Builders of small assembly and handling machines need a compact air-driven slide table: a guided cylinder that carries a gripper or fixture through a short, exact stroke. We supply these builders, who bolt the unit into their own machines. It must therefore fit their existing hole patterns, air fittings and switches, and it must be easy to set on site.

The table must have no free play. Air connections and stroke settings sit on one long side or at the rear, so that the other long side stays free for switches. The unit works indoors, in dry surroundings, on filtered air.

This is a premium product, but it is sold against rivals, so cost still counts. The maker is a precision machining shop that assembles by hand and can pay only for small dedicated tools.

| Target | Value |
|---|---|
| Yearly volume | 3,000 |
| Stroke | 10 mm, +1/−0 |
| Stroke reduction | at least 4 mm at each end |
| Calculated thrust at 0.5 MPa | at least 180 N out, 130 N in |
| Supply; proof pressure | 0.15 to 0.7 MPa; 1.05 MPa |
| Payload | 4 kg, centre of mass up to 50 mm from the table face |
| Speed | 500 mm/s up to 0.5 kg; 220 mm/s with 4 kg |
| Size with table out, settings included | at most 135 x 90 x 45 mm |
| Mass | at most 0.8 kg |
| Machine face | two M6 threads 40 mm apart, also usable with M5 screws from the table side; 5 mm pin hole and slot 26 mm beside them |
| Table face | four M5 threads on a 35 mm square; 5 mm pin hole and slot 35 mm apart on its centre line |
| Front face | two M6 threads 48 mm apart |
| Air; switches | M5 ports; 4 mm round switches |

---

**Thrust within 45 mm of height**

The thrust sets the cylinder. 180 N at 0.5 MPa needs 360 mm² of piston. One bore would have to be 21.4 mm. With 4 mm walls its body is 29.4 mm high, and with the 16 mm that I need for table and guide the unit reaches 45.4 mm. That is over the limit before I round up to a standard bore. Two bores of 16 mm give 402 mm² in a body 24 mm high, so the unit is 40 mm high. They push with 201 N at 0.5 MPa and 281 N at 0.7 MPa. Less two 8 mm rods, 302 mm² is left to pull with 151 N.

Two bores also leave a web between them. At a pitch of 25.5 mm it is 9.5 mm thick, enough for the M6 mounting threads and the screws that hold the guide. The thinnest wall under pressure is 1.25 mm, beside the front mounting thread. At proof pressure its hoop stress is about 1.05 × 8.5 / 1.25 = 7 MPa.

One pair of M5 ports feeds both bores. A 3 mm passage runs on from each port through the near bore and the web into the far bore, so no hole needs a plug. At 500 mm/s the air moves through it at 402 × 0.5 / 7.07 = 28 m/s.

**A guide without play**

The rods could guide the table themselves. But a plain bearing needs play: 0.05 mm over a 16 mm bearing lets a tool 50 mm out swing by about 0.16 mm. So the rods only push and pull, and the table gets its own preloaded guide. Balls that recirculate would spend length on return paths that a 10 mm stroke doesn't need. Crossed rollers travel only half the stroke, 5.25 mm, and take load in every direction across the stroke.

A hardened centre rail, 20 mm wide, is screwed to the body. Two hardened guides in the table's channel face it, with ten 4 mm rollers on each side. One guide lies against the channel wall. The other has 0.2 mm of room behind it, and two M4 set screws press it inward until the play is gone. An acetal cage parts each row, and a steel plate on each end of the rail keeps the cages in.

The rods sit 17.5 mm from the roller line, and no machining puts bores and guide exactly parallel. If I screwed the rods hard to the end plate, the bores would fight the guide. Each rod therefore carries a spool-shaped bushing in an open slot of the plate. It floats 0.3 mm sideways, with 0.06 mm of play along the rod.

The end plate's two M5 screws sit low, at 5.8 mm. They are pulled hardest when a bumper in the plate, at 22.5 mm, stops the table. A knock of 1,100 N (worked out below) pries the plate about its lower edge with 1,100 × 22 / 5.3 = 4,570 N, or 2,280 N a screw. An M5 holds that: 161 MPa against 640 MPa yield at class 8.8, and about 40 MPa of shear in the table's thread against some 98 MPa.

**Stopping beside the centre line**

The moving parts weigh about 0.34 kg. At 500 mm/s with 0.5 kg they arrive with 0.105 J, and at 220 mm/s with 4 kg they also arrive with 0.105 J. I design the stops for 0.11 J with full thrust still pushing. If a urethane tip gives 0.6 mm, the peak is 2 × (0.11 + 281 × 0.0006) / 0.0006 = 930 N. The squeeze is an estimate, so I size the stops for 1,100 N.

Rail, mounting screws and end bumper fill the centre line, so the adjusters go to the left. The extension adjuster is an M10 x 1 bolt in a side bracket and meets a block on the table, 40.5 mm off centre. The retraction adjuster sits in a rear bracket, 27 mm off centre, and meets the table's end. Each takes 0 to 5 mm off the stroke, 1 mm a turn, and is locked by a nut.

The price is a yaw moment at every stop, at most 1,100 N × 40.5 mm = 45 N m. A 4 kg tool 50 mm out adds about as much in pitch. The outermost rollers, 23.4 mm from the middle of the row, then carry about 90,000 × 23.4 / 2,231 / 0.707 = 1,330 N, where 2,231 mm² is the sum of the squared distances of the ten rollers that share the load. The groove flanks touch a roller over only 2.4 mm of its length, so that is about 3,200 MPa, against some 4,000 MPa allowed for hardened line contact under a static load. That is why rail and guides are tool steel at 60 HRC.

Friction can't hold the side bracket. The knock twists it about its two screws with 1,100 × 17.25 / 11.5 = 1,650 N each, while a tight M5 gives some 750 N of grip. A tongue in a 2.5 mm deep seat takes the load instead, at 136 MPa against the body's yield of 170 MPa.

With the adjusters backed off, urethane bumpers on the rods and in the end plate set the travel at 10.5 mm. That is the middle of the stroke's tolerance, which leaves 0.5 mm each way for scatter.

**Making it 3,000 times a year**

Body and table have constant sections with grooves and a channel, so a simple extrusion die can shape each. They are 6063-T6, sawn and milled. The bores are honed and hard anodised. Brackets, stop block and end plate are milled from 6061-T6 bar. Rods, pistons, covers and bushings are turned. The small urethane pieces and the roller cages are moulded, and the rail's end plates are stamped. Rollers, seals, O-rings, retaining rings, magnet and screws are bought. The unit has nothing electric and no cable to route; switches, hoses and valves belong to the machine.

A ring magnet sits in front of the right piston, next to two 4.2 mm switch grooves in the right side of the body.

**Assembly and service**

Pistons go in from the rear, then covers, caps and retaining rings, and the cylinders are leak tested. The guide is built and preloaded as a unit on the table, laid in the body's seat and screwed down from the mounting face. End plate, bushings, stop block, brackets and adjusters follow. Seals are reached by taking off the end plate and rear bracket, then the retaining rings.

M5 mounting screws pass through 10 mm holes in the table and 9.5 mm holes in the rail. These line up only with the table fully home, so the user bolts the unit down before setting the rear adjuster.

**Check against the brief**

- Volume: not shown; hours and tools for 3,000 a year must be added up, and cost isn't worked out yet.
- Stroke: 10.5 mm nominal, not yet shown to stay within 10 to 11 mm; the tolerances must be summed, and how far the bumpers give at 0.7 MPa is to be measured.
- Stroke reduction: met, 5 mm at each end.
- Thrust: met by calculation, 201 N out and 151 N in.
- Supply: the upper limit and proof pressure are met, with 7 MPa in the wall and 1.05 × 227 / 29 = 8 MPa at the ring grooves against 170 MPa yield; leaks and smooth running at 0.15 MPa are to be tested.
- Payload: to be tested; the static roller stress allows it, but the knock and the guide's life under it are not proven. Both must be worked out with the preload included.
- Speed: to be tested; the machine's throttles must be set to the load, and the tips must give at least 0.41 mm to keep the knock under 1,100 N.
- Size: met, 121 x 80 x 40 mm with the table out and both adjusters backed off.
- Mass: about 0.74 kg estimated; to be weighed.
- Free play: removed from the guide by preload, to be measured on each unit. Along the stroke the bushings have 0.06 mm, but where an adjuster or the end bumper stops the table, the air keeps it closed with at least 302 × 0.15 = 45 N, less friction, and without air the table slides anyway. The rod bumpers stop only the rods, so at full extension the side adjuster must be set to touch first.
- Machine, table and front faces, ports: met, with pitches of 40, 35 and 48 mm, machine pins 26 mm aside and M5 ports.
- Switches: the 4.2 mm grooves take them; switching is to be tested.
- Access: met. Ports and side adjuster are on the left, where the adjuster's key goes in from the front. The other adjuster is at the rear, and the right side has no port or adjuster.

Some weak spots stay open. The switch groove comes within 0.6 mm of the retaining ring grooves, though no pressure reaches there; that wall must be checked against the extrusion's tolerance. The guide is open and greased, so it suits only dry, clean places. The pistons have no wear ring; their lands stand 0.2 mm off the bore, and the life of rod bearing and seal must be tested. Nothing in the unit holds a vertical load when the air is vented. That one I can't accept, because the tool could come down on a hand. For upright use a pilot-operated check valve with a hand vent must sit right in the port whose air carries the load: the front port if the end plate points down, the rear port if it points up. As that depends on the machine, the valve is a fitting that the builder adds, like the throttles, and not a piece of the unit. The manual demands it, and has the tool lowered or propped before anyone reaches under it, because trapped air leaks away. It still has to be tested how long the valve holds against leakage and whether it opens at 0.15 MPa; until then the manual allows only a level stroke.

design.py (build123d, millimetres) builds the pieces and their assembly, and ends with product, the parts list, where each made piece names the folder of its shop programs. Its other words: bodies: what moves as one, the first standing still; joins: how the copies of a body hold; joints: a tree, each at 0 in the pose drawn; after: joints that move first; holds_by: the pair that keeps a setting, or hand, or load; flexible: thin and springy; stops: copies that meet at the end of a range; couples: gears, screws, belts and cables; order: each copy with the way it comes from, and how far; show: about six seconds of the product at work; stands: false if it is held, hung or bolted down; mounted: what a wall, door or bench holds; planet: wheels on a carrier; carries: the load of its use; yearly: how many are made in a year; spec: the ratings, loads, sizes and flows of such a product; drives: what moves each axis; tools: tool points with their payload; tolerances: datums, sizes and fits that matter, by piece. Part 1 of 2:

FILE: design.py
"""Air slide table: twin 16 mm bores, 10 mm stroke, crossed roller guide, a stroke adjuster at each end.

It lies on its table: z = 0 is the work face, y = 0 the end plate's face, x = 0 the middle of the guide.
"""
from math import degrees, pi, radians, sqrt, tan

from build123d import *


# Cylinder
BORE, ROD_D, STROKE = 16, 8, 10
OVERTRAVEL = 0.5  # at the extended end; it puts the travel between the bumpers in the middle of the stroke's +1/0
TRAVEL = STROKE + OVERTRAVEL
BORE_PITCH, BORE_Z = 25.5, 28
BORE_XS = (-BORE_PITCH / 2, BORE_PITCH / 2)
SET_IN = 2  # each adjuster is set to take this much off the stroke
RATED_MPA, MOST_MPA = 0.5, 0.7
STOP_FORCE = 1100  # N that a stop is sized for: the table arriving with 0.11 J under full thrust
FIT = 0.05  # play of running and locating fits, taken off the shaft
COATED_FIT = 0.1  # the same where both faces are anodised
HARD_COAT = 0.03  # half of it grows outward, so bores that run are cut this much over size and come out nominal
EDGE = 0.3  # broken edges
MOUTH = 0.2  # chamfer at plain holes
LEAD_ANGLE = 30  # of the lead-ins that seals and rollers pass
LEAD, LIP_LEAD = tan(radians(LEAD_ANGLE)), tan(radians(LEAD_ANGLE / 2))

# Screw holes
PITCH = {3: 0.5, 4: 0.7, 5: 0.8, 6: 1, 10: 1}
CLEARANCE = {3: 3.4, 4: 4.5, 5: 5.5}
THREAD_MOUTH = 0.4
CBORE_D, CBORE_DEPTH = 9, 5.5  # for M5 cap screws
PIN_D, PIN_SLOT, PIN_DEPTH = 5, 6, 5  # seats for ISO 2338 5 mm locating pins

# End plate
PLATE_W, PLATE_T, PLATE_Z0, PLATE_Z1, PLATE_CORNER = 61.5, 10, 0.3, 36.5, 2.5
PLATE_STEP_X, PLATE_STEP, PLATE_STEP_R = 26.5, 0.3, 1.5
WINDOW_W, WINDOW_H, WINDOW_R, WINDOW_Z = 21.5, 12, 1.6, 10.8
SLOT_W, RECESS_W, RECESS_DEPTH, SLOT_Z = 10, 15, 4.5, 27.7
TOOL_PITCH, TOOL_Z = 48, 19.5  # two M6 threads for the tool
PLATE_SCREWS = [(x, 5.8) for x in (-25.5, 25.5)]
BUMPER_D, BUMPER_Z, BUMPER_STEM = 8, 22.5, 6
BUMPER_HEAD_D, BUMPER_HEAD_T, BUMPER_CORE_DEPTH = 10, 2, 5
BUMPER_NECK_D, BUMPER_NECK_L = 7, 4
BUMPER_CORE_D, BUMPER_DIMPLE = 4, 1
GRIP = 0.25  # polyurethane pieces are this much tight in their seats
BARB, BARB_PLAY = 0.4, 0.2  # how far their barbs catch, and the room that lets them spring out

# Body
HEIGHT, BODY_L, BODY_X0, BODY_X1, BODY_Z0, DECK_CORNER, BASE_CORNER = 40, 75, -31, 26.5, 16, 0.5, 0.8
BODY_Y = PLATE_T + BUMPER_HEAD_T + SET_IN
BODY_END = BODY_Y + BODY_L
BASE, DECK = HEIGHT - BORE_Z, BODY_Z0 - BORE_Z  # the body's two faces, from the bore axes
TROUGH_W, TROUGH_FOOT, TROUGH_DEPTH, CROWN_R, TROUGH_R = 13, 12, 4, 10.3, 1.2
SWITCH_D, SWITCH_GAP, SWITCH_ZS = 4.2, 3, (-2.5, 3.5)  # round grooves for 4 mm auto switches
SWITCH_IN = 1.8  # from the side to their centres
MOUNT_YS, PIN_X = (19, 59), -26  # two M6 threads
MOUNT_THREAD, MOUNT_BORE = 12, 5.1  # M5 screws pass through from the table side
RAIL_SCREW_YS = (6.5, 41.5)
PORT_YS, PORT_THREAD = (26, 65), 5  # M5 x 0.8 air ports
PASSAGE_D = 3  # runs on from each port through both bores
# Each end of a bore narrows in two cones, so no seal is squeezed while it crosses an edge:
# the O-rings pass the ring groove in the mouth, and the piston seals pass the air passage in the seat.
MOUTH_D, SEAT_D = 18, 17
RING_GROOVE_D, RING_GROOVE_W, RING_T, RING_LAND = 19, 1.1, 1, 1.5  # DIN 472 18 x 1
RING_IN = EDGE + RING_LAND + RING_GROOVE_W
FRONT_MOUTH, REAR_MOUTH = 13.5, 3.8  # depths at which the mouths narrow to the seats
FRONT_SEAT, REAR_SEAT = (port + PASSAGE_D / 2 + 1 for port in (PORT_YS[0], BODY_L - PORT_YS[1]))
CONE_L = (MOUTH_D - SEAT_D) / 2 / LEAD

# Table
TABLE_W, TABLE_L, TABLE_H, TABLE_T, TABLE_CORNER = 62, 76, 15.5, 6, 3
RELIEF_W, RELIEF_DEPTH = 22, 0.5
WORK_X, WORK_YS = 17.5, (11, 46)  # four M5 threads on a 35 mm square; the guides lie under them, 6 deep
GUIDE_SCREW_YS = (24, 56)
ACCESS_D, ACCESS_YS = 10, [y + BUMPER_HEAD_T for y in MOUNT_YS]  # over the mounting holes when the table is fully home
CHANNEL_X, PRELOAD_GAP, PRELOAD_SCREW_L = 22, 0.2, 8
LABEL_L, LABEL_H, LABEL_T, LABEL_R, LABEL_Y, LABEL_Z = 35, 11, 0.1, 0.5, 67.5, 9.5

# Crossed roller guide
ROLLER_Z = 10.5  # level with the preload screws
ROLLER_D, ROLLER_L, ROLLER_PITCH, ROLLERS = 4, 3.8, 5.2, 10
RAIL_W, RAIL_Y = 20, 9
RAIL_H, RAIL_L, RAIL_SEAT, RAIL_GAP, RAIL_ACCESS_D = 10, 78, 0.5, 1.2, 9.5
RAIL_FOOT = BODY_Z0 + RAIL_SEAT - ROLLER_Z
RAIL_NOSE = BODY_Y - RAIL_Y
RAIL_STEP, RAIL_STEP_R = 1, 0.5  # the lower nose enters the window wherever the end plate sits on its screws
ROLLER_X = (RAIL_W + RAIL_GAP) / 2
VEE = ROLLER_D / sqrt(2)  # from the roller line to the apex of each groove
VEE_RELIEF_W, VEE_RELIEF = 1, 2.8  # run-out for the grinding wheel
VEE_LEAD, VEE_LEAD_R = 0.5, 1.5  # funnel at both ends of each groove
GUIDE_L, GUIDE_NOTCH_W, GUIDE_NOTCH_DEPTH, GUIDE_NOTCH_R = 68, 8, 3, 0.5
GUIDE_Y = PLATE_T + sum(GUIDE_SCREW_YS) / 2
GUIDE_HOLES = [(WORK_X - ROLLER_X, PLATE_T + y - GUIDE_Y) for y in GUIDE_SCREW_YS]
ROW_Y = RAIL_Y + RAIL_L / 2 + (STROKE / 2 - SET_IN) / 2  # the rows are central on the rail at half stroke
SPACER_WEB, SPACER_H, SPACER_W, SPACER_PLAY = 0.8, 8.4, 3.6, 0.3
SPACER_RIB, SPACER_PAD = 1.2, 1.4
ROW_CREEP = 0.75  # a row can creep this far between the stoppers, so its rollers never leave the guide
SPACER_L = RAIL_L - TRAVEL / 2 - ROW_CREEP
POCKET_PLAY, POCKET_MOUTH, POCKET_R = 0.1, 3.8, 0.3  # a roller snaps in through the mouth, then turns freely
POCKETS = [((k - (ROLLERS - 1) / 2) * ROLLER_PITCH, (-1) ** k) for k in range(ROLLERS)]  # place and lean: each is square to its neighbours
STOPPER_H, STOPPER_T, STOPPER_R, STOPPER_XS, STOPPER_SINK = 8.4, 2, 1, (-5.5, 5.5), 6.2
STOPPER_THREAD = 5

# Rod, piston and closures
FLANGE_D, FRONT_FLANGE, REAR_FLANGE = 13.5, 3.5, 2.5
FLOAT, NECK_PLAY = 0.3, 0.06  # of a bushing in the end plate, across and along the rod
NECK_TOLERANCE, SLOT_TOLERANCE = 0.01, 0.02  # on each flank of the neck, and on each face of the plate at the slots
NECK_D, NECK_L = SLOT_W - 2 * FLOAT, PLATE_T - RECESS_DEPTH + NECK_PLAY
BUSHING_L, BUSHING_Y, BUSHING_SINK = FRONT_FLANGE + NECK_L + REAR_FLANGE, RECESS_DEPTH - FRONT_FLANGE, 8.4
PILOT = 1  # depth of locating spigots
SUPPORT_T, SUPPORT_BORE = 2, 8.2
COVER_L, COVER_NOSE_D, COVER_NOSE_L, GLAND_D, ROD_SEAL_L, GLAND_L = 20.5, 14, 3, 12, 3, 4.2
COVER_IN = RING_IN + SUPPORT_T
CLOSURE_PLAY = 0.2  # covers and caps can go this much deeper, so that their rings always spring in
COVER_D, COLLAR_D, COLLAR_L = SEAT_D - COATED_FIT, MOUTH_D - 2 * COATED_FIT, 1.5
COVER_CONE = FRONT_MOUTH - COVER_IN + (MOUTH_D - COLLAR_D) / 2 / LEAD - CLOSURE_PLAY
ORING_BORE, ORING_CORD, ORING_GROOVE_D, ORING_GROOVE_W = 14.5, 1.5, 14.6, 2
COVER_GROOVE, CAP_GROOVE = 11.5, 2  # from the outer face
CAP_L, CAP_PLAY = 5.5, 0.15
CAP_CONE = REAR_MOUTH - RING_IN + CAP_PLAY / 2 / LEAD - CLOSURE_PLAY
ROD_BUMPER_D, ROD_BUMPER_T = 12, 2
MAGNET_D, MAGNET_BORE, MAGNET_T, HOLDER_FLANGE = 15, 10, 4, 2
MAGNET_PLAY = 0.2  # the piston clamps the holder, never the magnet
HOLDER_L, HOLDER_HUB = HOLDER_FLANGE + MAGNET_T + MAGNET_PLAY, MAGNET_BORE - MAGNET_PLAY
PISTON_D, PISTON_L = 15.6, 14  # the rod's bearing and the seal carry it, and its lands stay clear of the bore
PISTON_PILOT, PISTON_THREAD, PISTON_HEX, PISTON_HEX_L = 4, 14.5, 10, 5
PISTON_GROOVE_D, PISTON_GROOVE_W, PISTON_SEAL_W, SQUEEZE = 11, 2.5, 2, 0.2
PISTON_GROOVE = (PISTON_L - PISTON_GROOVE_W) / 2
ROD_Y = BUSHING_Y + BUSHING_L - PILOT
SHOULDER_Y = BODY_Y + COVER_IN + COVER_L + TRAVEL - SET_IN + ROD_BUMPER_T
ROD_L = SHOULDER_Y - ROD_Y
STUD_D, STUD_L, STUD_THREAD, ROD_THREAD = 6, 19, 9, 11
SPIGOT_D, SPIGOT_L = 6.2, 8.5  # centres holder and piston on the rod
ROD_NOSE_D, ROD_NOSE_L, ROD_FLATS, ROD_FLATS_L = 7.5, 5.5, 6, 5  # the flats lie on a nose that passes inside the seal's lip

# Stroke adjusters
BOLT_D, BOLT_L, BOLT_SOCKET, BOLT_SOCKET_DEPTH, BOLT_CHAMFER, ADJUST = 10, 22.5, 5, 5, 0.7, 5
BOLT_SINK, TIP_D, TIP_OUT = 6, 8, 2
BOLT_PILOT_DEPTH, TIP_STEM_D, TIP_NECK, TIP_ROOM_D, TIP_ROOM_W = 6.5, 5, 1.5, 6, 2
TIP_IN = TIP_NECK + TIP_ROOM_W
NUT_AF, NUT_T = 14, 4.5
SIDE_Z0, REAR_Z0, BRACKET_Z1 = 2.5, 2, 39
SIDE_W, SIDE_T, SIDE_Y, SIDE_BOLT_Z, SIDE_SCREW_ZS = 18, 11, 17.5, 10, (21.5, 33)
TONGUE_W, TONGUE_L, SIDE_SEAT, SIDE_SEAT_R = 10.5, 21, 2.5, 1.5  # the bracket's tongue takes the knock that friction alone would not
SIDE_THREAD = 8.2  # runs out into the bore's mouth, on the open-air side of the O-ring
SIDE_GAP, SIDE_CLEAR = 0.1, 0.7  # from the bracket to the body's side and to the table
SIDE_BOLT_X = -40.5
SIDE_OUT = BODY_X0 - SIDE_W - SIDE_BOLT_X
SIDE_SCREW_Y = SIDE_Y + SIDE_T / 2
BLOCK_W, BLOCK_L, BLOCK_H, BLOCK_Y, BLOCK_Z, BLOCK_SEAT, BLOCK_SCREW_YS = 17, 21, 12, 49.5, 9, 1, (-5, 5)
BLOCK_X = -TABLE_W / 2 + BLOCK_SEAT
REAR_W, REAR_T, REAR_ARM, REAR_FOOT_Z, REAR_CORNER, REAR_BLEND = 40, 10, 15, 17, 2, 3.5
REAR_BOLT_X, REAR_BOLT_Z = -27, 9.5
REAR_SCREWS, END_THREAD = [(-26, 22), (0, 22.5)], 9
SIDE_BOLT_Y = BLOCK_Y - (BLOCK_L - COATED_FIT) / 2 - (STROKE - 2 * SET_IN) - TIP_OUT - BOLT_L
REAR_BOLT_Y = PLATE_T + TABLE_L + TIP_OUT + BOLT_L

# Turns that point a piece's +z, or a hole's mouth, each way
UP, DOWN, FRONT, REAR, LEFT, RIGHT = (0, 0, 0), (180, 0, 0), (90, 0, 0), (-90, 0, 0), (0, -90, 0), (0, 90, 0)


def facing(way, points):
    return Locations(*[Location(point, way) for point in points])


def drill_depth(d, thread):
    """How deep the tap drill goes for a blind thread."""
    return thread + 1.5 * PITCH[d]


def tapped_hole(d, depth, blind=True):
    CounterSinkHole(d / 2, d / 2 + THREAD_MOUTH, depth, 90)
    if blind:
        Hole((d - PITCH[d]) / 2, drill_depth(d, depth))


def plain_hole(d, depth):
    Hole(d / 2, depth)
    Cone(d / 2 - MOUTH, d / 2 + MOUTH, 2 * MOUTH, align=(Align.CENTER, Align.CENTER, Align.MAX), mode=Mode.SUBTRACT)


def cap_screw_hole(through):
    plain_hole(CBORE_D, CBORE_DEPTH)
    Hole(CLEARANCE[5] / 2, through)


def half_section(*points):
    """The section of a round piece, from (radius, z) corners."""
    with BuildSketch(Plane.XZ) as section:
        Polygon(*points, align=None)
    return section.sketch


def turned(steps):
    """The section of a solid round piece, from the (diameter, z) corners of its outside."""
    return half_section((0, steps[0][1]), *[(d / 2, z) for d, z in steps], (0, steps[-1][1]))


def bore_end(mouth, seat):
    """The room at one end of a bore: mouth with ring groove, the O-ring's cone, seat, and the piston seal's cone."""
    with BuildPart() as room:
        revolve(turned([(MOUTH_D + 2 * EDGE * LEAD, 0), (MOUTH_D, -EDGE), (MOUTH_D, RING_GROOVE_W - RING_IN), (RING_GROOVE_D, RING_GROOVE_W - RING_IN),
                        (RING_GROOVE_D, -RING_IN), (MOUTH_D, -RING_IN), (MOUTH_D, -mouth), (SEAT_D, -mouth - CONE_L), (SEAT_D, -seat),
                        (BORE, -seat - CONE_L)]), Axis.Z)
    return room.part


def roller_way():
    """Cuts the square way of one roller row, with its wheel reliefs, from a section."""
    Rectangle(ROLLER_D, ROLLER_D, rotation=45, mode=Mode.SUBTRACT)
    Rectangle(2 * VEE_RELIEF, VEE_RELIEF_W, mode=Mode.SUBTRACT)


def vee_funnel():
    """The room that leads a roller row into the end of its way."""
    side = ROLLER_D + 2 * VEE_LEAD
    with BuildPart() as funnel:
        with BuildSketch():
            RectangleRounded(side, side, VEE_LEAD_R, rotation=45)
        extrude(amount=-2 * VEE_LEAD / LEAD, taper=LEAD_ANGLE)
    return funnel.part


def body_section(stock=0):
    """The extruded outline of the body, with stock left on its base."""
    with BuildSketch() as trough:
        wall = [(TROUGH_FOOT / 2, BASE - TROUGH_DEPTH), (TROUGH_W / 2, BASE - EDGE), (TROUGH_W / 2 + EDGE + 1, BASE + 1)]
        Polygon(*wall, *[(-x, z) for x, z in reversed(wall)], align=None)
        Circle(CROWN_R, mode=Mode.SUBTRACT)
        fillet(trough.vertices().group_by(Axis.Y)[0], TROUGH_R)
    with BuildSketch(Plane.XZ) as section:
        with Locations((BODY_X0, DECK)):
            Rectangle(BODY_X1 - BODY_X0, BASE + stock - DECK, align=Align.MIN)
        chamfer(section.vertices().group_by(Axis.Y)[0], DECK_CORNER)
        chamfer(section.vertices().group_by(Axis.Y)[-1], BASE_CORNER + stock)
        with Locations(*[(x, 0) for x in BORE_XS]):
            add(trough.sketch, mode=Mode.SUBTRACT)
        with Locations(*[(BODY_X1 - SWITCH_IN, z) for z in SWITCH_ZS]):
            Circle(SWITCH_D / 2, mode=Mode.SUBTRACT)
            Rectangle(SWITCH_D, SWITCH_GAP, align=(Align.MIN, Align.CENTER), mode=Mode.SUBTRACT)
    return section.sketch


def make_body():
    """Origin: on the front face, midway between the bores."""
    front_end, rear_end = bore_end(FRONT_MOUTH, FRONT_SEAT), bore_end(REAR_MOUTH, REAR_SEAT)
    with BuildPart() as body:
        extrude(body_section(), BODY_L, dir=(0, 1, 0))
        with Locations((0, BODY_L / 2, DECK)):  # rail seat
            Box(RAIL_W, BODY_L, 2 * RAIL_SEAT, mode=Mode.SUBTRACT)
        with facing(FRONT, [(x, 0, 0) for x in BORE_XS]):
            Hole((BORE + HARD_COAT) / 2, BODY_L)
            add(front_end, mode=Mode.SUBTRACT)
        with facing(REAR, [(x, BODY_L, 0) for x in BORE_XS]):
            add(rear_end, mode=Mode.SUBTRACT)
        with facing(UP, [(0, y, BASE) for y in MOUNT_YS]):
            tapped_hole(6, MOUNT_THREAD, blind=False)
            Hole(MOUNT_BORE / 2)
        with facing(UP, [(0, y, BASE) for y in RAIL_SCREW_YS]):
            cap_screw_hole(BASE - DECK)
        with BuildSketch(Plane.XY.offset(BASE)):  # locating hole and slot
            with Locations((PIN_X, MOUNT_YS[0])):
                Circle(PIN_D / 2)
            with Locations((PIN_X, MOUNT_YS[1])):
                SlotOverall(PIN_SLOT, PIN_D, rotation=90)
        extrude(amount=-PIN_DEPTH, mode=Mode.SUBTRACT)
        chamfer(body.edges(Select.LAST).group_by(Axis.Z)[-1], MOUTH)
        with facing(LEFT, [(BODY_X0, y, 0) for y in PORT_YS]):
            tapped_hole(5, PORT_THREAD)
            Hole(PASSAGE_D / 2, BORE_XS[1] - BODY_X0)
        with BuildSketch(Plane.YZ.offset(BODY_X0)):  # seat of the side bracket's tongue, open toward the table
            with Locations((SIDE_SCREW_Y - BODY_Y, DECK)):
                RectangleRounded(TONGUE_W, 2 * (TONGUE_L + SIDE_SEAT_R), SIDE_SEAT_R)
        extrude(amount=SIDE_SEAT, mode=Mode.SUBTRACT)
        with facing(LEFT, [(BODY_X0 + SIDE_SEAT, SIDE_SCREW_Y - BODY_Y, z - BORE_Z) for z in SIDE_SCREW_ZS]):
            tapped_hole(5, SIDE_THREAD)
        with facing(REAR, [(x, BODY_L, z - BORE_Z) for x, z in REAR_SCREWS]):
            tapped_hole(5, END_THREAD)
    return body.part


def table_section(stock=0):
    """The extruded channel of the table, with stock left on the work face and in the channel."""
    with BuildSketch(Plane.XZ) as section:
        with Locations((0, -stock)):
            Rectangle(TABLE_W, TABLE_H + stock, align=(Align.CENTER, Align.MIN))
        chamfer(section.vertices().group_by(Axis.Y)[0], TABLE_CORNER + stock)
        chamfer(section.vertices().group_by(Axis.Y)[-1], EDGE)
        Rectangle(RELIEF_W, 2 * RELIEF_DEPTH, mode=Mode.SUBTRACT)
        with Locations((stock - CHANNEL_X, TABLE_T + stock)):
            Rectangle(2 * (CHANNEL_X - stock) + PRELOAD_GAP, TABLE_H, align=Align.MIN, mode=Mode.SUBTRACT)
    return section.sketch


def make_table():
    """Origin: the middle of the work face's front edge."""
    with BuildPart() as table:
        extrude(table_section(), TABLE_L, dir=(0, 1, 0))
        with facing(DOWN, [(x, y, 0) for x in (-WORK_X, WORK_X) for y in WORK_YS]):
            tapped_hole(5, TABLE_T, blind=False)
        with facing(DOWN, [(x, y, 0) for x in (-WORK_X, WORK_X) for y in GUIDE_SCREW_YS]):
            tapped_hole(4, TABLE_T, blind=False)
        with facing(DOWN, [(0, y, RELIEF_DEPTH) for y in ACCESS_YS]):
            plain_hole(ACCESS_D, TABLE_T)
        with BuildSketch():  # locating hole and slot
            with Locations((0, WORK_YS[0])):
                Circle(PIN_D / 2)
            with Locations((0, WORK_YS[1])):
                SlotOverall(PIN_SLOT, PIN_D, rotation=90)
        extrude(amount=PIN_DEPTH, mode=Mode.SUBTRACT)
        with facing(FRONT, [(x, 0, z) for x, z in PLATE_SCREWS]):
            tapped_hole(5, END_THREAD)
        with Locations((-TABLE_W / 2, BLOCK_Y - PLATE_T, TABLE_H / 2)):  # seat of the stop block
            Box(2 * BLOCK_SEAT, BLOCK_L, TABLE_H, mode=Mode.SUBTRACT)
        with facing(LEFT, [(BLOCK_X, BLOCK_Y - PLATE_T + y, BLOCK_Z) for y in BLOCK_SCREW_YS]):
            tapped_hole(5, TABLE_W / 2 - CHANNEL_X, blind=False)
        with facing(RIGHT, [(TABLE_W / 2, y, ROLLER_Z) for y in GUIDE_SCREW_YS]):  # preload screws
            tapped_hole(4, TABLE_W / 2 - CHANNEL_X, blind=False)
    return table.part


def bushing_slots(width, mode=Mode.ADD):
    """Two U-slots, open toward the base."""
    with Locations(*[(x, PLATE_Z1) for x in BORE_XS]):
        SlotCenterToCenter(2 * (PLATE_Z1 - SLOT_Z), width, rotation=90, mode=mode)


def plate_outline():
    with BuildSketch(Plane.XZ) as outline:
        with Locations((0, PLATE_Z0)):
            Rectangle(PLATE_W, PLATE_Z1 - PLATE_Z0, align=(Align.CENTER, Align.MIN))
        chamfer(outline.vertices().group_by(Axis.Y)[0], PLATE_CORNER)
        bushing_slots(SLOT_W, Mode.SUBTRACT)
    return outline.sketch


def make_end_plate():
    """Origin: in the middle of the front face, level with the table's work face."""
    with BuildPart() as plate:
        extrude(plate_outline(), PLATE_T, dir=(0, 1, 0))
        with BuildSketch(Plane.XZ):
            bushing_slots(RECESS_W)
        extrude(amount=-RECESS_DEPTH, mode=Mode.SUBTRACT)
        with BuildSketch(Plane.XZ):
            with Locations((0, WINDOW_Z)):
                RectangleRounded(WINDOW_W, WINDOW_H, WINDOW_R)
            with Locations((PLATE_W / 2, PLATE_Z1 - PLATE_STEP + PLATE_STEP_R)):  # step on the switch side
                SlotCenterToCenter(PLATE_W - 2 * PLATE_STEP_X, 2 * PLATE_STEP_R)
        extrude(amount=-PLATE_T, mode=Mode.SUBTRACT)
        chamfer(plate.faces().sort_by(Axis.Y)[0].edges(), MOUTH)
        chamfer(plate.faces().sort_by(Axis.Y)[-1].outer_wire().edges(), MOUTH)  # the seam against the table
        with facing(FRONT, [(0, 0, BUMPER_Z)]):
            plain_hole(BUMPER_D, PLATE_T - BUMPER_NECK_L)
        with facing(REAR, [(0, PLATE_T, BUMPER_Z)]):
            plain_hole(BUMPER_NECK_D, PLATE_T)
        with facing(FRONT, [(x, 0, TOOL_Z) for x in (-TOOL_PITCH / 2, TOOL_PITCH / 2)]):
            tapped_hole(6, PLATE_T, blind=False)
        with facing(FRONT, [(x, 0, z) for x, z in PLATE_SCREWS]):
            cap_screw_hole(PLATE_T)
    return plate.part


def tongue_outline():
    with BuildSketch(Plane.YZ.offset(SIDE_OUT + SIDE_W - SIDE_GAP)) as outline:
        with Locations((SIDE_T / 2, BODY_Z0 - SIDE_BOLT_Z)):
            Rectangle(TONGUE_W - FIT, TONGUE_L, align=(Align.CENTER, Align.MIN))
    return outline.sketch


def make_side_bracket():
    """Origin: where the adjuster's axis meets the front face."""
    with BuildPart() as bracket:
        with Locations((SIDE_OUT, 0, SIDE_Z0 - SIDE_BOLT_Z)):
            Box(SIDE_W - SIDE_GAP, SIDE_T, BRACKET_Z1 - SIDE_Z0, align=Align.MIN)
        chamfer(bracket.edges().filter_by(Axis.X) + bracket.edges().filter_by(Axis.Z).group_by(Axis.X)[0], MOUTH)
        extrude(tongue_outline(), SIDE_GAP + SIDE_SEAT)
        chamfer(bracket.faces().sort_by(Axis.X)[-1].edges(), EDGE)
        with Locations((SIDE_OUT + SIDE_W - SIDE_CLEAR, 0, SIDE_Z0 - SIDE_BOLT_Z)):  # the arm clears the moving table
            Box(SIDE_CLEAR, SIDE_T, BODY_Z0 - SIDE_Z0, align=Align.MIN, mode=Mode.SUBTRACT)
        with facing(FRONT, [(0, 0, 0)]):
            tapped_hole(BOLT_D, SIDE_T, blind=False)
        with facing(LEFT, [(SIDE_OUT, SIDE_T / 2, z - SIDE_BOLT_Z) for z in SIDE_SCREW_ZS]):
            cap_screw_hole(SIDE_W + SIDE_SEAT)
    return bracket.part


def make_stop_block():
    """Origin: the middle of the face that lies in the table's seat."""
    with BuildPart() as block:
        Box(BLOCK_W, BLOCK_L - COATED_FIT, BLOCK_H, align=(Align.MAX, Align.CENTER, Align.CENTER))
        chamfer(block.faces().sort_by(Axis.X)[0].edges(), MOUTH)
        with facing(LEFT, [(-BLOCK_W, y, 0) for y in BLOCK_SCREW_YS]):
            cap_screw_hole(BLOCK_W)
    return block.part


def rear_outline():
    arm, end = REAR_ARM / 2, REAR_W - REAR_ARM / 2
    tip, foot, base = (z - REAR_BOLT_Z for z in (REAR_Z0, REAR_FOOT_Z, BRACKET_Z1))
    with BuildSketch(Plane.XZ) as outline:
        Polygon((-arm, tip), (arm, tip), (arm, foot), (end, foot), (end, base), (-arm, base), align=None)
        fillet(outline.vertices().group_by(Axis.Y)[1].sort_by(Axis.X)[0], REAR_BLEND)
        chamfer(outline.vertices().group_by(Axis.Y)[0], REAR_CORNER)
        chamfer(outline.vertices().group_by(Axis.Y)[-1].sort_by(Axis.X)[0], BASE_CORNER)
    return outline.sketch


def make_rear_bracket():
    """Origin: where the adjuster's axis meets the face that lies on the body."""
    with BuildPart() as bracket:
        extrude(rear_outline(), REAR_T, dir=(0, 1, 0))
        chamfer(bracket.edges().filter_by(Plane.XZ), MOUTH)
        with facing(REAR, [(0, REAR_T, 0)]):
            tapped_hole(BOLT_D, REAR_T, blind=False)
        with facing(REAR, [(x - REAR_BOLT_X, REAR_T, z - REAR_BOLT_Z) for x, z in REAR_SCREWS]):
            cap_screw_hole(REAR_T)
    return bracket.part


def make_centre_rail():
    """Origin: on the front end, midway between the roller lines."""
    funnel = vee_funnel()
    with BuildPart() as rail:
        with BuildSketch(Plane.XZ):
            with Locations((0, RAIL_FOOT)):
                Rectangle(RAIL_W - FIT, RAIL_H, align=(Align.CENTER, Align.MAX))
            with Locations((-ROLLER_X, 0), (ROLLER_X, 0)):
                roller_way()
        extrude(amount=-RAIL_L)
        with BuildSketch(Plane.YZ):  # step on the nose
            with Locations((0, RAIL_FOOT)):
                RectangleRounded(2 * RAIL_NOSE, 2 * RAIL_STEP, RAIL_STEP_R)
        extrude(amount=RAIL_W / 2, both=True, mode=Mode.SUBTRACT)
        chamfer(rail.edges().group_by(Axis.Z)[-1], MOUTH)  # leads the foot into its seat
        with facing(UP, [(0, RAIL_NOSE + y, RAIL_FOOT) for y in RAIL_SCREW_YS]):
            tapped_hole(5, RAIL_H, blind=False)
        with facing(UP, [(0, RAIL_NOSE + y, RAIL_FOOT) for y in MOUNT_YS]):  # the heads of M5 mounting screws pass here
            plain_hole(RAIL_ACCESS_D, RAIL_H)
        for way, y in ((FRONT, 0), (REAR, RAIL_L)):
            with facing(way, [(x, y, 0) for x in STOPPER_XS]):
                tapped_hole(3, STOPPER_THREAD)
            with facing(way, [(x, y, 0) for x in (-ROLLER_X, ROLLER_X)]):
                add(funnel, mode=Mode.SUBTRACT)
    return rail.part


def make_guide():
    """Origin: on the roller line, at half length. The screw heads lie in notches that open to its back."""
    funnel = vee_funnel()
    with BuildPart() as notch:
        with BuildSketch():
            with Locations((GUIDE_NOTCH_W / 2, 0)):
                SlotCenterToCenter(GUIDE_NOTCH_W, GUIDE_NOTCH_W)
        extrude(amount=-GUIDE_NOTCH_DEPTH)
        fillet(notch.edges().group_by(Axis.Z)[0], GUIDE_NOTCH_R)
    with BuildPart() as guide:
        with BuildSketch(Plane.XZ):
            with Locations((RAIL_GAP / 2, TABLE_T - ROLLER_Z)):
                Rectangle(CHANNEL_X - ROLLER_X - RAIL_GAP / 2, TABLE_H - TABLE_T, align=Align.MIN)
            roller_way()
        extrude(amount=GUIDE_L / 2, both=True)
        chamfer(guide.edges().group_by(Axis.Z)[0], EDGE)  # clears the corner of the channel
        with facing(UP, [(x, y, TABLE_H - ROLLER_Z) for x, y in GUIDE_HOLES]):
            add(notch.part, mode=Mode.SUBTRACT)
            Hole(CLEARANCE[4] / 2)
        with Locations(Location((0, -GUIDE_L / 2, 0), FRONT), Location((0, GUIDE_L / 2, 0), REAR)):
            add(funnel, mode=Mode.SUBTRACT)
    return guide.part


def make_roller_spacer():
    """The cage of one row. Its hollow bars hold each roller at its lean, the slanted edges of its web hold the roller's ends,
    and pads of the bars' full section meet the stoppers"""
    bars = (ROLLERS + 1) * ROLLER_PITCH - POCKET_MOUTH
    tail = (SPACER_L - bars) / 2 - SPACER_PAD
    with BuildPart() as pocket:
        Cylinder((ROLLER_D + POCKET_PLAY) / 2, ROLLER_L + POCKET_PLAY)
        Box(SPACER_H, POCKET_MOUTH, ROLLER_L + POCKET_PLAY)
        fillet(pocket.edges().filter_by(Plane.XY), POCKET_R)
    with BuildPart() as spacer:
        with BuildSketch(Plane.XZ):
            Rectangle(ROLLER_D - SPACER_PLAY, ROLLER_D - SPACER_PLAY, rotation=45)
            Rectangle(SPACER_W, SPACER_H, mode=Mode.INTERSECT)
        extrude(amount=SPACER_L / 2, both=True)
        with GridLocations(0, bars + tail, 1, 2):
            Box(SPACER_W, tail, SPACER_H, mode=Mode.SUBTRACT)
        with BuildSketch(Plane.XZ):  # the web, which runs in the gap between rail and guide, and the rib behind the pads
            Rectangle(SPACER_WEB, SPACER_H)
            Rectangle(SPACER_W, SPACER_RIB)
        extrude(amount=SPACER_L / 2, both=True)
        with Locations(*[Location((0, y, 0), (0, 45 * lean, 0)) for y, lean in POCKETS]):
            add(pocket.part, mode=Mode.SUBTRACT)
    return spacer.part


def make_roller_stopper():
    with BuildPart() as stopper:
        with BuildSketch():
            RectangleRounded(RAIL_W, STOPPER_H, STOPPER_R)
        extrude(amount=STOPPER_T)
        with facing(UP, [(x, 0, STOPPER_T) for x in STOPPER_XS]):
            CounterSinkHole(CLEARANCE[3] / 2, STOPPER_SINK / 2, STOPPER_T, 90)
    return stopper.part


def rod_ends():
    """The outside of the rod: its nose up to the shank, and from the shank to the end of its stud."""
    shank, nose, spigot, end = ROD_D - FIT, ROD_NOSE_D - FIT, SPIGOT_D - FIT, ROD_L + STUD_L
    return ([(nose - 2 * EDGE, 0), (nose, EDGE), (nose, ROD_NOSE_L), (shank, ROD_NOSE_L + (shank - nose) / 2 / LIP_LEAD)],
            [(shank, ROD_L - MOUTH), (shank - 2 * MOUTH, ROD_L), (spigot, ROD_L), (spigot, ROD_L + SPIGOT_L - MOUTH), (STUD_D, ROD_L + SPIGOT_L),
             (STUD_D, end - BOLT_CHAMFER), (STUD_D - 2 * BOLT_CHAMFER, end)])


def make_rod():
    """Origin: the front end. The M6 stud points to +z."""
    nose, stud = rod_ends()
    with BuildPart() as rod:
        revolve(turned(nose + stud), Axis.Z)
        with BuildSketch():  # spanner flats
            Rectangle(2 * ROD_D, ROD_D)
            Rectangle(ROD_FLATS, ROD_D, mode=Mode.SUBTRACT)
        extrude(amount=ROD_FLATS_L, mode=Mode.SUBTRACT)
        with facing(DOWN, [(0, 0, 0)]):
            tapped_hole(4, ROD_THREAD)
    return rod.part


def ring_groove(start, width, root_d):
    """Cuts a groove round a piece that stands on z."""
    revolve(half_section((root_d / 2, start), (SEAT_D, start), (SEAT_D, start + width), (root_d / 2, start + width)), Axis.Z, mode=Mode.SUBTRACT)


def disc(d, height, mode=Mode.ADD):
    Cylinder(d / 2, height, align=(Align.CENTER, Align.CENTER, Align.MIN), mode=mode)


def make_piston():
    """Origin: the face that clamps the holder. A socket on the hexagon tightens it."""
    with BuildPart() as piston:
        disc(PISTON_D, PISTON_L)
        chamfer(piston.edges().filter_by(GeomType.CIRCLE), EDGE)
        ring_groove(PISTON_GROOVE, PISTON_GROOVE_W, PISTON_GROOVE_D)
        extrude(hexagon(PISTON_HEX, PISTON_L), PISTON_HEX_L)
        chamfer(piston.faces().sort_by(Axis.Z)[-1].edges(), EDGE)
        with facing(DOWN, [(0, 0, 0)]):  # blind, so that no air passes along the thread
            tapped_hole(STUD_D, PISTON_THREAD)
            Hole(SPIGOT_D / 2, PISTON_PILOT)
    return piston.part


def make_magnet_holder():
    with BuildPart() as holder:
        disc(MAGNET_D, HOLDER_FLANGE)
        disc(HOLDER_HUB, HOLDER_L)
        chamfer(holder.edges().sort_by(Axis.Z)[-1], EDGE)
        with facing(UP, [(0, 0, HOLDER_L)]):
            plain_hole(SPIGOT_D, HOLDER_L)
    return holder.part


def cover_steps():
    """The outside of the rod cover. Its outer end clears the side screws' tips, and its nose the air passage."""
    collar, nose = COVER_CONE - COLLAR_L, COVER_L - COVER_NOSE_L
    return [(COVER_D - 2 * MOUTH, 0), (COVER_D, MOUTH), (COVER_D, collar), (COLLAR_D, collar),
            (COLLAR_D, COVER_CONE), (COVER_D, COVER_CONE + (COLLAR_D - COVER_D) / 2 / LEAD), (COVER_D, nose - EDGE / LEAD), (COVER_D - 2 * EDGE, nose),
            (COVER_NOSE_D, nose), (COVER_NOSE_D, COVER_L - EDGE), (COVER_NOSE_D - 2 * EDGE, COVER_L)]


def make_rod_cover():
    """Origin: the outer face. The air holds it against support and ring; its collar keeps it from going in too far."""
    with BuildPart() as cover:
        revolve(turned(cover_steps()), Axis.Z)
        ring_groove(COVER_GROOVE, ORING_GROOVE_W, ORING_GROOVE_D)
        with facing(DOWN, [(0, 0, 0)]):
            plain_hole(GLAND_D + HARD_COAT, GLAND_L)
        with facing(UP, [(0, 0, COVER_L)]):
            plain_hole(ROD_D + HARD_COAT, COVER_L)
    return cover.part


def make_seal_support():
    with BuildPart() as support:
        disc(MOUTH_D - COATED_FIT, SUPPORT_T)
        disc(GLAND_D - FIT, SUPPORT_T + PILOT)
        chamfer(support.edges().sort_by(Axis.Z)[-1], EDGE)
        with facing(UP, [(0, 0, SUPPORT_T + PILOT)]):
            plain_hole(SUPPORT_BORE, SUPPORT_T + PILOT)
    return support.part


def cap_steps():
    """The outside of the head cap."""
    flange, plug = MOUTH_D - CAP_PLAY, SEAT_D - CAP_PLAY
    return [(flange, 0), (flange, CAP_CONE), (plug, CAP_CONE + CONE_L), (plug, CAP_L - EDGE / LEAD), (plug - 2 * EDGE, CAP_L)]


def make_head_cap():
    """Origin: the outer face. The air holds it against its ring; its flange keeps it from going in too far."""
    with BuildPart() as cap:
        revolve(turned(cap_steps()), Axis.Z)
        ring_groove(CAP_GROOVE, ORING_GROOVE_W, ORING_GROOVE_D)
    return cap.part


def make_floating_bushing():
    """Origin: the front face."""
    with BuildPart() as bushing:
        disc(FLANGE_D, BUSHING_L)
        chamfer(bushing.edges().filter_by(GeomType.CIRCLE), EDGE)
        ring_groove(FRONT_FLANGE, NECK_L, NECK_D)
        with facing(DOWN, [(0, 0, 0)]):
            CounterSinkHole(CLEARANCE[4] / 2, BUSHING_SINK / 2, BUSHING_L, 90)
        with facing(UP, [(0, 0, BUSHING_L)]):
            plain_hole(ROD_NOSE_D, PILOT)
    return bushing.part


def hexagon(across_flats, z=0):
    with BuildSketch(Plane.XY.offset(z)) as outline:
        RegularPolygon(across_flats / 2, 6, major_radius=False)
    return outline.sketch


def make_adjuster_bolt():
    """M10 x 1. Origin: the socket end."""
    with BuildPart() as bolt:
        disc(BOLT_D, BOLT_L)
        chamfer(bolt.edges().filter_by(GeomType.CIRCLE), BOLT_CHAMFER)
        extrude(hexagon(BOLT_SOCKET), BOLT_SOCKET_DEPTH, mode=Mode.SUBTRACT)
        with facing(DOWN, [(0, 0, 0)]):  # the broach's pilot, with room for chips
            CounterSinkHole(BOLT_SOCKET / 2, BOLT_SINK / 2, BOLT_PILOT_DEPTH, 90)
        with facing(UP, [(0, 0, BOLT_L)]):
            plain_hole(TIP_STEM_D, TIP_NECK)
        with facing(DOWN, [(0, 0, BOLT_L - TIP_NECK)]):  # undercut for the tip's barb
            disc(TIP_ROOM_D, TIP_ROOM_W, Mode.SUBTRACT)
    return bolt.part


def mushroom(head_d, head_t, hole_d, neck, stem):
    """The section of a bumper: its head stands on z = 0, its neck is tight in the hole, and its barb catches behind it."""
    head, hole, back = head_d / 2, hole_d / 2, -neck - BARB_PLAY
    return half_section((0, -stem), (hole - MOUTH, -stem), (hole + BARB, back - 0.5), (hole + BARB, back), (hole + GRIP / 2, back), (hole + GRIP / 2, 0),
                        (head, 0), (head, head_t - EDGE), (head - EDGE, head_t), (0, head_t))


def drafted_core(d, depth):
    """Cores a moulded piece out to an even wall."""
    Cone(d / 2 - MOUTH, d / 2, depth, align=(Align.CENTER, Align.CENTER, Align.MAX), mode=Mode.SUBTRACT)


def make_adjuster_tip():
    """Origin: under the head. It is solid, and bears on the bolt's end and on the floor of its hole together."""
    with BuildPart() as tip:
        revolve(mushroom(TIP_D, TIP_OUT, TIP_STEM_D, TIP_NECK, TIP_IN), Axis.Z)
    return tip.part


def make_end_bumper():
    """Origin: under the head."""
    with BuildPart() as bumper:
        revolve(mushroom(BUMPER_HEAD_D, BUMPER_HEAD_T, BUMPER_NECK_D, BUMPER_NECK_L, BUMPER_STEM), Axis.Z)
        with facing(DOWN, [(0, 0, -BUMPER_STEM)]):
            plain_hole(BUMPER_CORE_D, BUMPER_DIMPLE)
        with facing(UP, [(0, 0, BUMPER_HEAD_T)]):
            drafted_core(BUMPER_CORE_D, BUMPER_CORE_DEPTH)
    return bumper.part


def make_rod_bumper():
    with BuildPart() as bumper:
        disc(ROD_BUMPER_D, ROD_BUMPER_T)
        Hole((ROD_D - FIT - GRIP) / 2)
    return bumper.part


def make_label():
    """Blank film; it seals the rear preload screw."""
    with BuildPart() as label:
        with BuildSketch():
            RectangleRounded(LABEL_H, LABEL_L, LABEL_R)
        extrude(amount=LABEL_T)
    return label.part


# Bought parts
def make_cap_screw(d, length, head_d, head_h, socket):
    with BuildPart() as screw:
        disc(head_d, head_h)
        with facing(DOWN, [(0, 0, 0)]):
            disc(d, length)
        rims = screw.edges().filter_by(GeomType.CIRCLE).sort_by(Axis.Z)
        chamfer([rims[0], rims[-1]], d / 10)
        extrude(hexagon(socket, head_h), -0.55 * head_h, mode=Mode.SUBTRACT)
        with Locations((0, 0, head_h)):  # the socket's mouth
            Cone(0.4 * socket, 0.6 * socket, 0.1 * socket, align=(Align.CENTER, Align.CENTER, Align.MAX), mode=Mode.SUBTRACT)
    return screw.part


def make_countersunk_screw(d, length, head_d, sink, socket=None):
    """Its top lies flush in a countersink of diameter sink. Without a socket it has a cross recess."""
    with BuildPart() as screw:
        revolve(half_section((0, 0), (head_d / 2, 0), (head_d / 2, (head_d - sink) / 2), (d / 2, (d - sink) / 2), (d / 2, d / 10 - length),
                             (0.4 * d, -length), (0, -length)), Axis.Z)
        if socket:
            extrude(hexagon(socket), -d / 2, mode=Mode.SUBTRACT)
        else:
            with BuildSketch(Plane.XZ, Plane.YZ):
                Polygon((-0.55 * d, 0), (-0.15 * d, -0.6 * d), (0.15 * d, -0.6 * d), (0.55 * d, 0), align=None)
            extrude(amount=d / 8, both=True, mode=Mode.SUBTRACT)
    return screw.part


def make_preload_screw():
    with BuildPart() as screw:
        with facing(DOWN, [(0, 0, 0)]):
            disc(4, PRELOAD_SCREW_L)
        chamfer(screw.edges().sort_by(Axis.Z)[0], 0.45)
        extrude(hexagon(2), -2, mode=Mode.SUBTRACT)
    return screw.part


def make_lock_nut():
    r = NUT_AF / 2 - MOUTH
    with BuildPart() as nut:
        extrude(hexagon(NUT_AF), NUT_T)
        revolve(half_section((0, 0), (r, 0), (r + 2, 2 * LEAD), (r + 2, NUT_T - 2 * LEAD), (r, NUT_T), (0, NUT_T)), Axis.Z, mode=Mode.INTERSECT)
        with Locations(Location((0, 0, NUT_T), UP), Location((0, 0, 0), DOWN)):
            tapped_hole(BOLT_D, NUT_T, blind=False)
    return nut.part


def make_roller():
    with BuildPart() as roller:
        Cylinder(ROLLER_D / 2, ROLLER_L)
        chamfer(roller.edges().filter_by(GeomType.CIRCLE), MOUTH)
    return roller.part


def make_magnet():
    with BuildPart() as magnet:
        disc(MAGNET_D, MAGNET_T)
        Hole(MAGNET_BORE / 2)
    return magnet.part


def make_retaining_ring():
    """DIN 472, as it sits in its groove."""
    with BuildPart() as ring:
        with BuildSketch():
            Circle(RING_GROOVE_D / 2)
            with Locations((0, 0.4)):
                Circle(7.7, mode=Mode.SUBTRACT)
            Rectangle(4.5, MOUTH_D, align=(Align.CENTER, Align.MIN), mode=Mode.SUBTRACT)
            with PolarLocations(7.15, 2, start_angle=65, angular_range=100):  # eyes for the pliers
                Circle(1.8)
                Circle(1, mode=Mode.SUBTRACT)
        extrude(amount=RING_T)
    return ring.part


def make_o_ring():
    with BuildPart() as ring:
        Torus((ORING_BORE + ORING_CORD) / 2, ORING_CORD / 2)
    return ring.part


def make_piston_seal():
    """A double-acting compact seal, drawn at its free size."""
    with BuildPart() as seal:
        with BuildSketch(Plane.XZ):
            with Locations(((BORE + PISTON_GROOVE_D) / 4, 0)):
                SlotOverall((BORE - PISTON_GROOVE_D) / 2 + 2 * SQUEEZE, PISTON_SEAL_W)
        revolve(axis=Axis.Z)
    return seal.part


def make_rod_seal():
    """A U-cup, drawn at its free size; its lips point to +z, toward the air."""
    inner, outer, top = ROD_D / 2, GLAND_D / 2, ROD_SEAL_L
    middle = (inner + outer) / 2
    with BuildPart() as seal:
        revolve(half_section((inner + 0.1, 0), (outer - 0.1, 0), (outer + SQUEEZE, top - 0.5), (outer - 0.1, top), (middle + 0.4, top), (middle + 0.2, top / 2),
                             (middle - 0.2, top / 2), (middle - 0.4, top), (inner + 0.1, top), (inner - SQUEEZE, top - 0.5)), Axis.Z)
    return seal.part


def in_bores(y, way=REAR):
    return [Location((x, y, BORE_Z), way) for x in BORE_XS]

# Row, centre and lean of each roller
ROW_XS = {1: -ROLLER_X, 2: ROLLER_X}
ROLLER_PLACES = [(row, (x, ROW_Y + y, ROLLER_Z), lean) for row, x in ROW_XS.items() for y, lean in POCKETS]


if __name__ == "__main__":
    short_screw, block_screw, side_screw, rail_screw = (make_cap_screw(5, length, 8.5, 5, 4) for length in (12, 18, 22, 25))
    guide_screw = make_cap_screw(4, 12, 7, 2.8, 2.5)
    bushing_screw, stopper_screw = make_countersunk_screw(4, 20, 8, BUSHING_SINK, 2.5), make_countersunk_screw(3, 6, 5.6, STOPPER_SINK)
    guide, roller, spacer, stopper, preload_screw = make_guide(), make_roller(), make_roller_spacer(), make_roller_stopper(), make_preload_screw()
    rod, piston, holder, rod_bumper, bushing = make_rod(), make_piston(), make_magnet_holder(), make_rod_bumper(), make_floating_bushing()
    cover, support, cap, ring = make_rod_cover(), make_seal_support(), make_head_cap(), make_retaining_ring()
    o_ring, piston_seal, rod_seal = make_o_ring(), make_piston_seal(), make_rod_seal()
    bolt, tip, nut = make_adjuster_bolt(), make_adjuster_tip(), make_lock_nut()
    rail_ends = [Location((0, RAIL_Y, ROLLER_Z), FRONT), Location((0, RAIL_Y + RAIL_L, ROLLER_Z), REAR)]
    bolts = [Location((SIDE_BOLT_X, SIDE_BOLT_Y, SIDE_BOLT_Z), REAR), Location((REAR_BOLT_X, REAR_BOLT_Y, REAR_BOLT_Z), FRONT)]
    assembly = Compound(children=[
        Location((0, BODY_Y, BORE_Z)) * make_body(),  # Body-1
        Location((0, PLATE_T, 0)) * make_table(),  # Table-1
        Location((0, 0, 0)) * make_end_plate(),  # End plate-1
        Location((0, PLATE_T, BUMPER_Z), REAR) * make_end_bumper(),  # End bumper-1
        *[Location((x, CBORE_DEPTH, z), FRONT) * short_screw for x, z in PLATE_SCREWS],  # End plate screw
        Location((TABLE_W / 2, LABEL_Y, LABEL_Z), RIGHT) * make_label(),  # Label-1
        Location((0, RAIL_Y, ROLLER_Z)) * make_centre_rail(),  # Centre rail-1
        *[Location((0, BODY_Y + y, HEIGHT - CBORE_DEPTH)) * rail_screw for y in RAIL_SCREW_YS],  # Rail screw
        Location((-ROLLER_X, GUIDE_Y, ROLLER_Z), (0, 0, 180)) * guide,  # Guide-1
        Location((ROLLER_X, GUIDE_Y, ROLLER_Z)) * guide,  # Guide-2
        *[Location((x, PLATE_T + y, TABLE_H - GUIDE_NOTCH_DEPTH)) * guide_screw for x in (-WORK_X, WORK_X) for y in GUIDE_SCREW_YS],  # Guide screw
        *[Location((CHANNEL_X + PRELOAD_SCREW_L, PLATE_T + y, ROLLER_Z), RIGHT) * preload_screw for y in GUIDE_SCREW_YS],  # Preload screw
        *[Location(centre, (0, 45 * lean, 0)) * roller for _, centre, lean in ROLLER_PLACES],  # Roller
        *[Location((x, ROW_Y, ROLLER_Z)) * spacer for x in ROW_XS.values()],  # Roller spacer
        *[end * stopper for end in rail_ends],  # Roller stopper
        *[end * Location((x, 0, STOPPER_T)) * stopper_screw for end in rail_ends for x in STOPPER_XS],  # Stopper screw
        *[place * bushing for place in in_bores(BUSHING_Y)],  # Floating bushing
        *[place * bushing_screw for place in in_bores(BUSHING_Y, FRONT)],  # Bushing screw
        *[place * rod for place in in_bores(ROD_Y)],  # Rod
        *[place * rod_bumper for place in in_bores(SHOULDER_Y - ROD_BUMPER_T)],  # Rod bumper
        *[place * holder for place in in_bores(SHOULDER_Y)],  # Magnet holder
        in_bores(SHOULDER_Y + HOLDER_FLANGE)[1] * make_magnet(),  # Magnet-1
        *[place * piston for place in in_bores(SHOULDER_Y + HOLDER_L)],  # Piston
        *[place * piston_seal for place in in_bores(SHOULDER_Y + HOLDER_L + PISTON_L / 2)],  # Piston seal
        *[place * cover for place in in_bores(BODY_Y + COVER_IN)],  # Rod cover
        *[place * rod_seal for place in in_bores(BODY_Y + COVER_IN + PILOT)],  # Rod seal
        *[place * support for place in in_bores(BODY_Y + RING_IN)],  # Seal support
        *[place * cap for place in in_bores(BODY_END - RING_IN, FRONT)],  # Head cap
        *[place * o_ring for place in in_bores(BODY_Y + COVER_IN + COVER_GROOVE + ORING_GROOVE_W / 2)],  # O-ring
        *[place * o_ring for place in in_bores(BODY_END - RING_IN - CAP_GROOVE - ORING_GROOVE_W / 2)],  # O-ring
        *[place * ring for place in in_bores(BODY_Y + RING_IN - RING_T) + in_bores(BODY_END - RING_IN)],  # Retaining ring
        Location((SIDE_BOLT_X, SIDE_Y, SIDE_BOLT_Z)) * make_side_bracket(),  # Side bracket-1
        *[Location((BODY_X0 - SIDE_W + CBORE_DEPTH, SIDE_SCREW_Y, z), LEFT) * side_screw for z in SIDE_SCREW_ZS],  # Side screw
        Location((BLOCK_X, BLOCK_Y, BLOCK_Z)) * make_stop_block(),  # Stop block-1
        *[Location((BLOCK_X - BLOCK_W + CBORE_DEPTH, BLOCK_Y + y, BLOCK_Z), LEFT) * block_screw for y in BLOCK_SCREW_YS],  # Block screw
        Location((REAR_BOLT_X, BODY_END, REAR_BOLT_Z)) * make_rear_bracket(),  # Rear bracket-1
        *[Location((x, BODY_END + REAR_T - CBORE_DEPTH, z), REAR) * short_screw for x, z in REAR_SCREWS],  # Rear screw
        *[place * bolt for place in bolts],  # Adjuster bolt
        *[place * Location((0, 0, BOLT_L)) * tip for place in bolts],  # Adjuster tip
        Location((SIDE_BOLT_X, SIDE_Y, SIDE_BOLT_Z), FRONT) * Rot(0, 0, 6) * nut,  # Lock nut-1
        Location((REAR_BOLT_X, BODY_END + REAR_T, REAR_BOLT_Z), REAR) * nut,  # Lock nut-2
    ])


def made(name, material, finish, **more):
    return {name: {"folder": name.lower().replace(" ", "_"), "material": material, "finish": finish, **more}}


def thread(male, d, start, end):
    return {"male": male, "d": d, "pitch": PITCH[d], "from": list(start), "to": list(end)}


def copies(name, *numbers):
    return [f"{name}-{n}" for n in numbers]


def put(names, way=None, travel=30):
    step = {"put": [names] if isinstance(names, str) else names}
    return {**step, "from": way, "travel": travel} if way else step


PX, NX, PY, NY, PZ, NZ = [1, 0, 0], [-1, 0, 0], [0, 1, 0], [0, -1, 0], [0, 0, 1], [0, 0, -1]
ANODISED, URETHANE = "anodised aluminium", "#b5ad62 plastic"
ROWS = {n: copies("Roller", *range((n - 1) * ROLLERS + 1, n * ROLLERS + 1)) for n in (1, 2)}
TURN = 360 / PITCH[BOLT_D]  # degrees of an adjuster for each mm
SIDE_RANGE, REAR_RANGE = ([-back * TURN, (ADJUST - SET_IN) * TURN] for back in (SET_IN + OVERTRAVEL, SET_IN))
SIDE_NUT_RANGE, REAR_NUT_RANGE = ([-end, -start] for start, end in (SIDE_RANGE, REAR_RANGE))
BACKED_OFF = {"extension adjuster": SIDE_RANGE[0], "retraction adjuster": REAR_RANGE[0]}
SPIN = degrees(1 / ROLLER_D)  # degrees of a roller for each mm of the table
HOME, OUT = -SET_IN, TRAVEL - SET_IN
PISTON_AREA = 2 * pi * BORE**2 / 4


def cylinder_steps(n):
    """Builds piston, rod cover and head cap of one bore, and fits them."""
    return [
        {"group": f"piston {n}", "steps": [
            put(f"Rod-{n}"), put(f"Rod bumper-{n}", PY), put(f"Magnet holder-{n}", PY), *([put("Magnet-1", PY)] if n == 2 else []),
            put(f"Piston-{n}", PY), put(f"Piston seal-{n}", PY)]},
        put(f"@piston {n}", PY, 85),
        {"group": f"cover {n}", "steps": [put(f"Rod cover-{n}"), put(f"O-ring-{n}", PY), put(f"Rod seal-{n}", NY), put(f"Seal support-{n}", NY)]},
        put(f"@cover {n}", NY, 40), put(f"Retaining ring-{n}", NY),
        {"group": f"cap {n}", "steps": [put(f"Head cap-{n}"), put(f"O-ring-{n + 2}", NY)]},
        put(f"@cap {n}", PY), put(f"Retaining ring-{n + 2}", PY)]


product = {
    "name": "Air slide table, twin 16 mm bore, 10 mm stroke",
    "yearly": 3000,
    "pieces": {
        **made("Body", "aluminium 6063-T6", ANODISED),
        **made("Table", "aluminium 6063-T6", ANODISED),
        **made("End plate", "aluminium 6061-T6", ANODISED),
        **made("Side bracket", "aluminium 6061-T6", ANODISED, threads=[thread(False, BOLT_D, (0, 0, 0), (0, SIDE_T, 0))]),
        **made("Stop block", "aluminium 6061-T6", ANODISED),
        **made("Rear bracket", "aluminium 6061-T6", ANODISED, threads=[thread(False, BOLT_D, (0, 0, 0), (0, REAR_T, 0))]),
        **made("Centre rail", "tool steel O1", "steel"),  # O1 stands for carbon tool steel in rail and guides
        **made("Guide", "tool steel O1", "steel"),
        **made("Roller spacer", "acetal (POM)", "white plastic"),
        **made("Roller stopper", "stainless steel 304", "stainless steel"),
        **made("Rod", "stainless steel 303", "stainless steel", threads=[thread(True, STUD_D, (0, 0, ROD_L + STUD_L - STUD_THREAD), (0, 0, ROD_L + STUD_L))]),
        **made("Piston", "aluminium 6061-T6", ANODISED, threads=[thread(False, STUD_D, (0, 0, PISTON_PILOT), (0, 0, PISTON_THREAD))]),
        **made("Magnet holder", "aluminium 6061-T6", "aluminium"),
        **made("Rod cover", "aluminium 6061-T6", ANODISED),
        **made("Seal support", "brass C360", "nickel"),
        **made("Head cap", "acetal (POM)", "black plastic"),
        **made("Floating bushing", "stainless steel 303", "stainless steel"),
        **made("Adjuster bolt", "free-cutting steel 11SMnPb30", "nickel", threads=[thread(True, BOLT_D, (0, 0, 0), (0, 0, BOLT_L))]),
        **made("Adjuster tip", "TPU", URETHANE),
        **made("End bumper", "TPU", URETHANE),
        **made("Rod bumper", "TPU", URETHANE),
        **made("Label", "PET", "#c4c6cc plastic"),
        "End plate screw": {"bought": "ISO4762 M5x12", "finish": "nickel"},
        "Rear screw": {"bought": "ISO4762 M5x12", "finish": "nickel"},
        "Block screw": {"bought": "ISO4762 M5x18", "finish": "nickel"},
        "Side screw": {"bought": "ISO4762 M5x22", "finish": "nickel"},
        "Rail screw": {"bought": "ISO4762 M5x25", "finish": "nickel"},
        "Preload screw": {"bought": "ISO4026 M4x8", "finish": "blackened steel"},
        "Guide screw": {"bought": "low head cap screw DIN 7984 M4x12", "material": "steel", "finish": "nickel", "threads": [thread(True, 4, (0, 0, 0), (0, 0, -12))]},
        "Bushing screw": {"bought": "countersunk socket screw DIN 7991 M4x20", "material": "steel", "finish": "nickel", "threads": [thread(True, 4, (0, 0, -2.3), (0, 0, -20))]},
        "Stopper screw": {"bought": "countersunk cross-head screw DIN 965 M3x6", "material": "steel", "finish": "nickel", "threads": [thread(True, 3, (0, 0, -1.7), (0, 0, -6))]},
        "Lock nut": {"bought": "hexagon lock nut M10x1, 14 across flats", "material": "steel", "finish": "nickel", "threads": [thread(False, BOLT_D, (0, 0, 0), (0, 0, NUT_T))]},
        "Roller": {"bought": "cylindrical bearing roller 4 x 3.8, hardened and ground", "material": "bearing steel 100Cr6", "finish": "steel"},
        "Magnet": {"bought": "bonded ferrite ring magnet 15 x 10 x 4", "material": "ferrite", "finish": "dark grey plastic", "grams": 1.5},
        "Retaining ring": {"bought": "internal circlip DIN 472 18 x 1", "material": "spring steel", "finish": "blackened steel", "flexible": True},
        "O-ring": {"bought": f"ORING {ORING_BORE}x{ORING_CORD}", "material": "rubber NBR"},
        "Piston seal": {"bought": "pneumatic piston seal NBR 16 x 11 x 2", "material": "rubber NBR", "finish": "black rubber"},
        "Rod seal": {"bought": "pneumatic U-cup rod lip seal NBR 8 x 12 x 3", "material": "rubber NBR", "finish": "black rubber"},
    },
    "bodies": {
        "body": ["Body-1"],
        # Each rod with its piston and bushing floats in the end plate; here it counts as part of the table
        "table": ["Table-1", "End plate-1", "End bumper-1", "Label-1", "Stop block-1", "Magnet-1", *copies("Block screw", 1, 2), *copies("Guide screw", 1, 2, 3, 4),
                  *[f"{name}-{n}" for n in (1, 2) for name in ("End plate screw", "Guide", "Preload screw", "Floating bushing", "Bushing screw", "Rod",
                                                               "Rod bumper", "Magnet holder", "Piston", "Piston seal")]],
        **{f"roller row {n}": [f"Roller spacer-{n}"] for n in ROWS},
        **{f"roller {k}": [f"Roller-{k}"] for k, _ in enumerate(ROLLER_PLACES, 1)},
        "side nut": ["Lock nut-1"],
        "rear nut": ["Lock nut-2"],
        "side bolt": ["Adjuster bolt-1", "Adjuster tip-1"],
        "rear bolt": ["Adjuster bolt-2", "Adjuster tip-2"],
    },
    "joins": [
        ["End bumper-1", "End plate-1", "snap"], ["Label-1", "Table-1", "glue"],
        *[[f"Adjuster tip-{n}", f"Adjuster bolt-{n}", "snap"] for n in (1, 2)],
        *[[f"Rod bumper-{n}", f"Rod-{n}", "press"] for n in (1, 2)],  # stretched on, and captive between holder and cover
        *[[f"{name}-{n}", f"Rod-{n}", "glue"] for name in ("Piston", "Bushing screw") for n in (1, 2)],
        *[[screw, "Table-1", "glue"] for screw in copies("Preload screw", 1, 2)],
        *[[screw, "Centre rail-1", "glue"] for screw in copies("Stopper screw", 1, 2, 3, 4)],
    ],
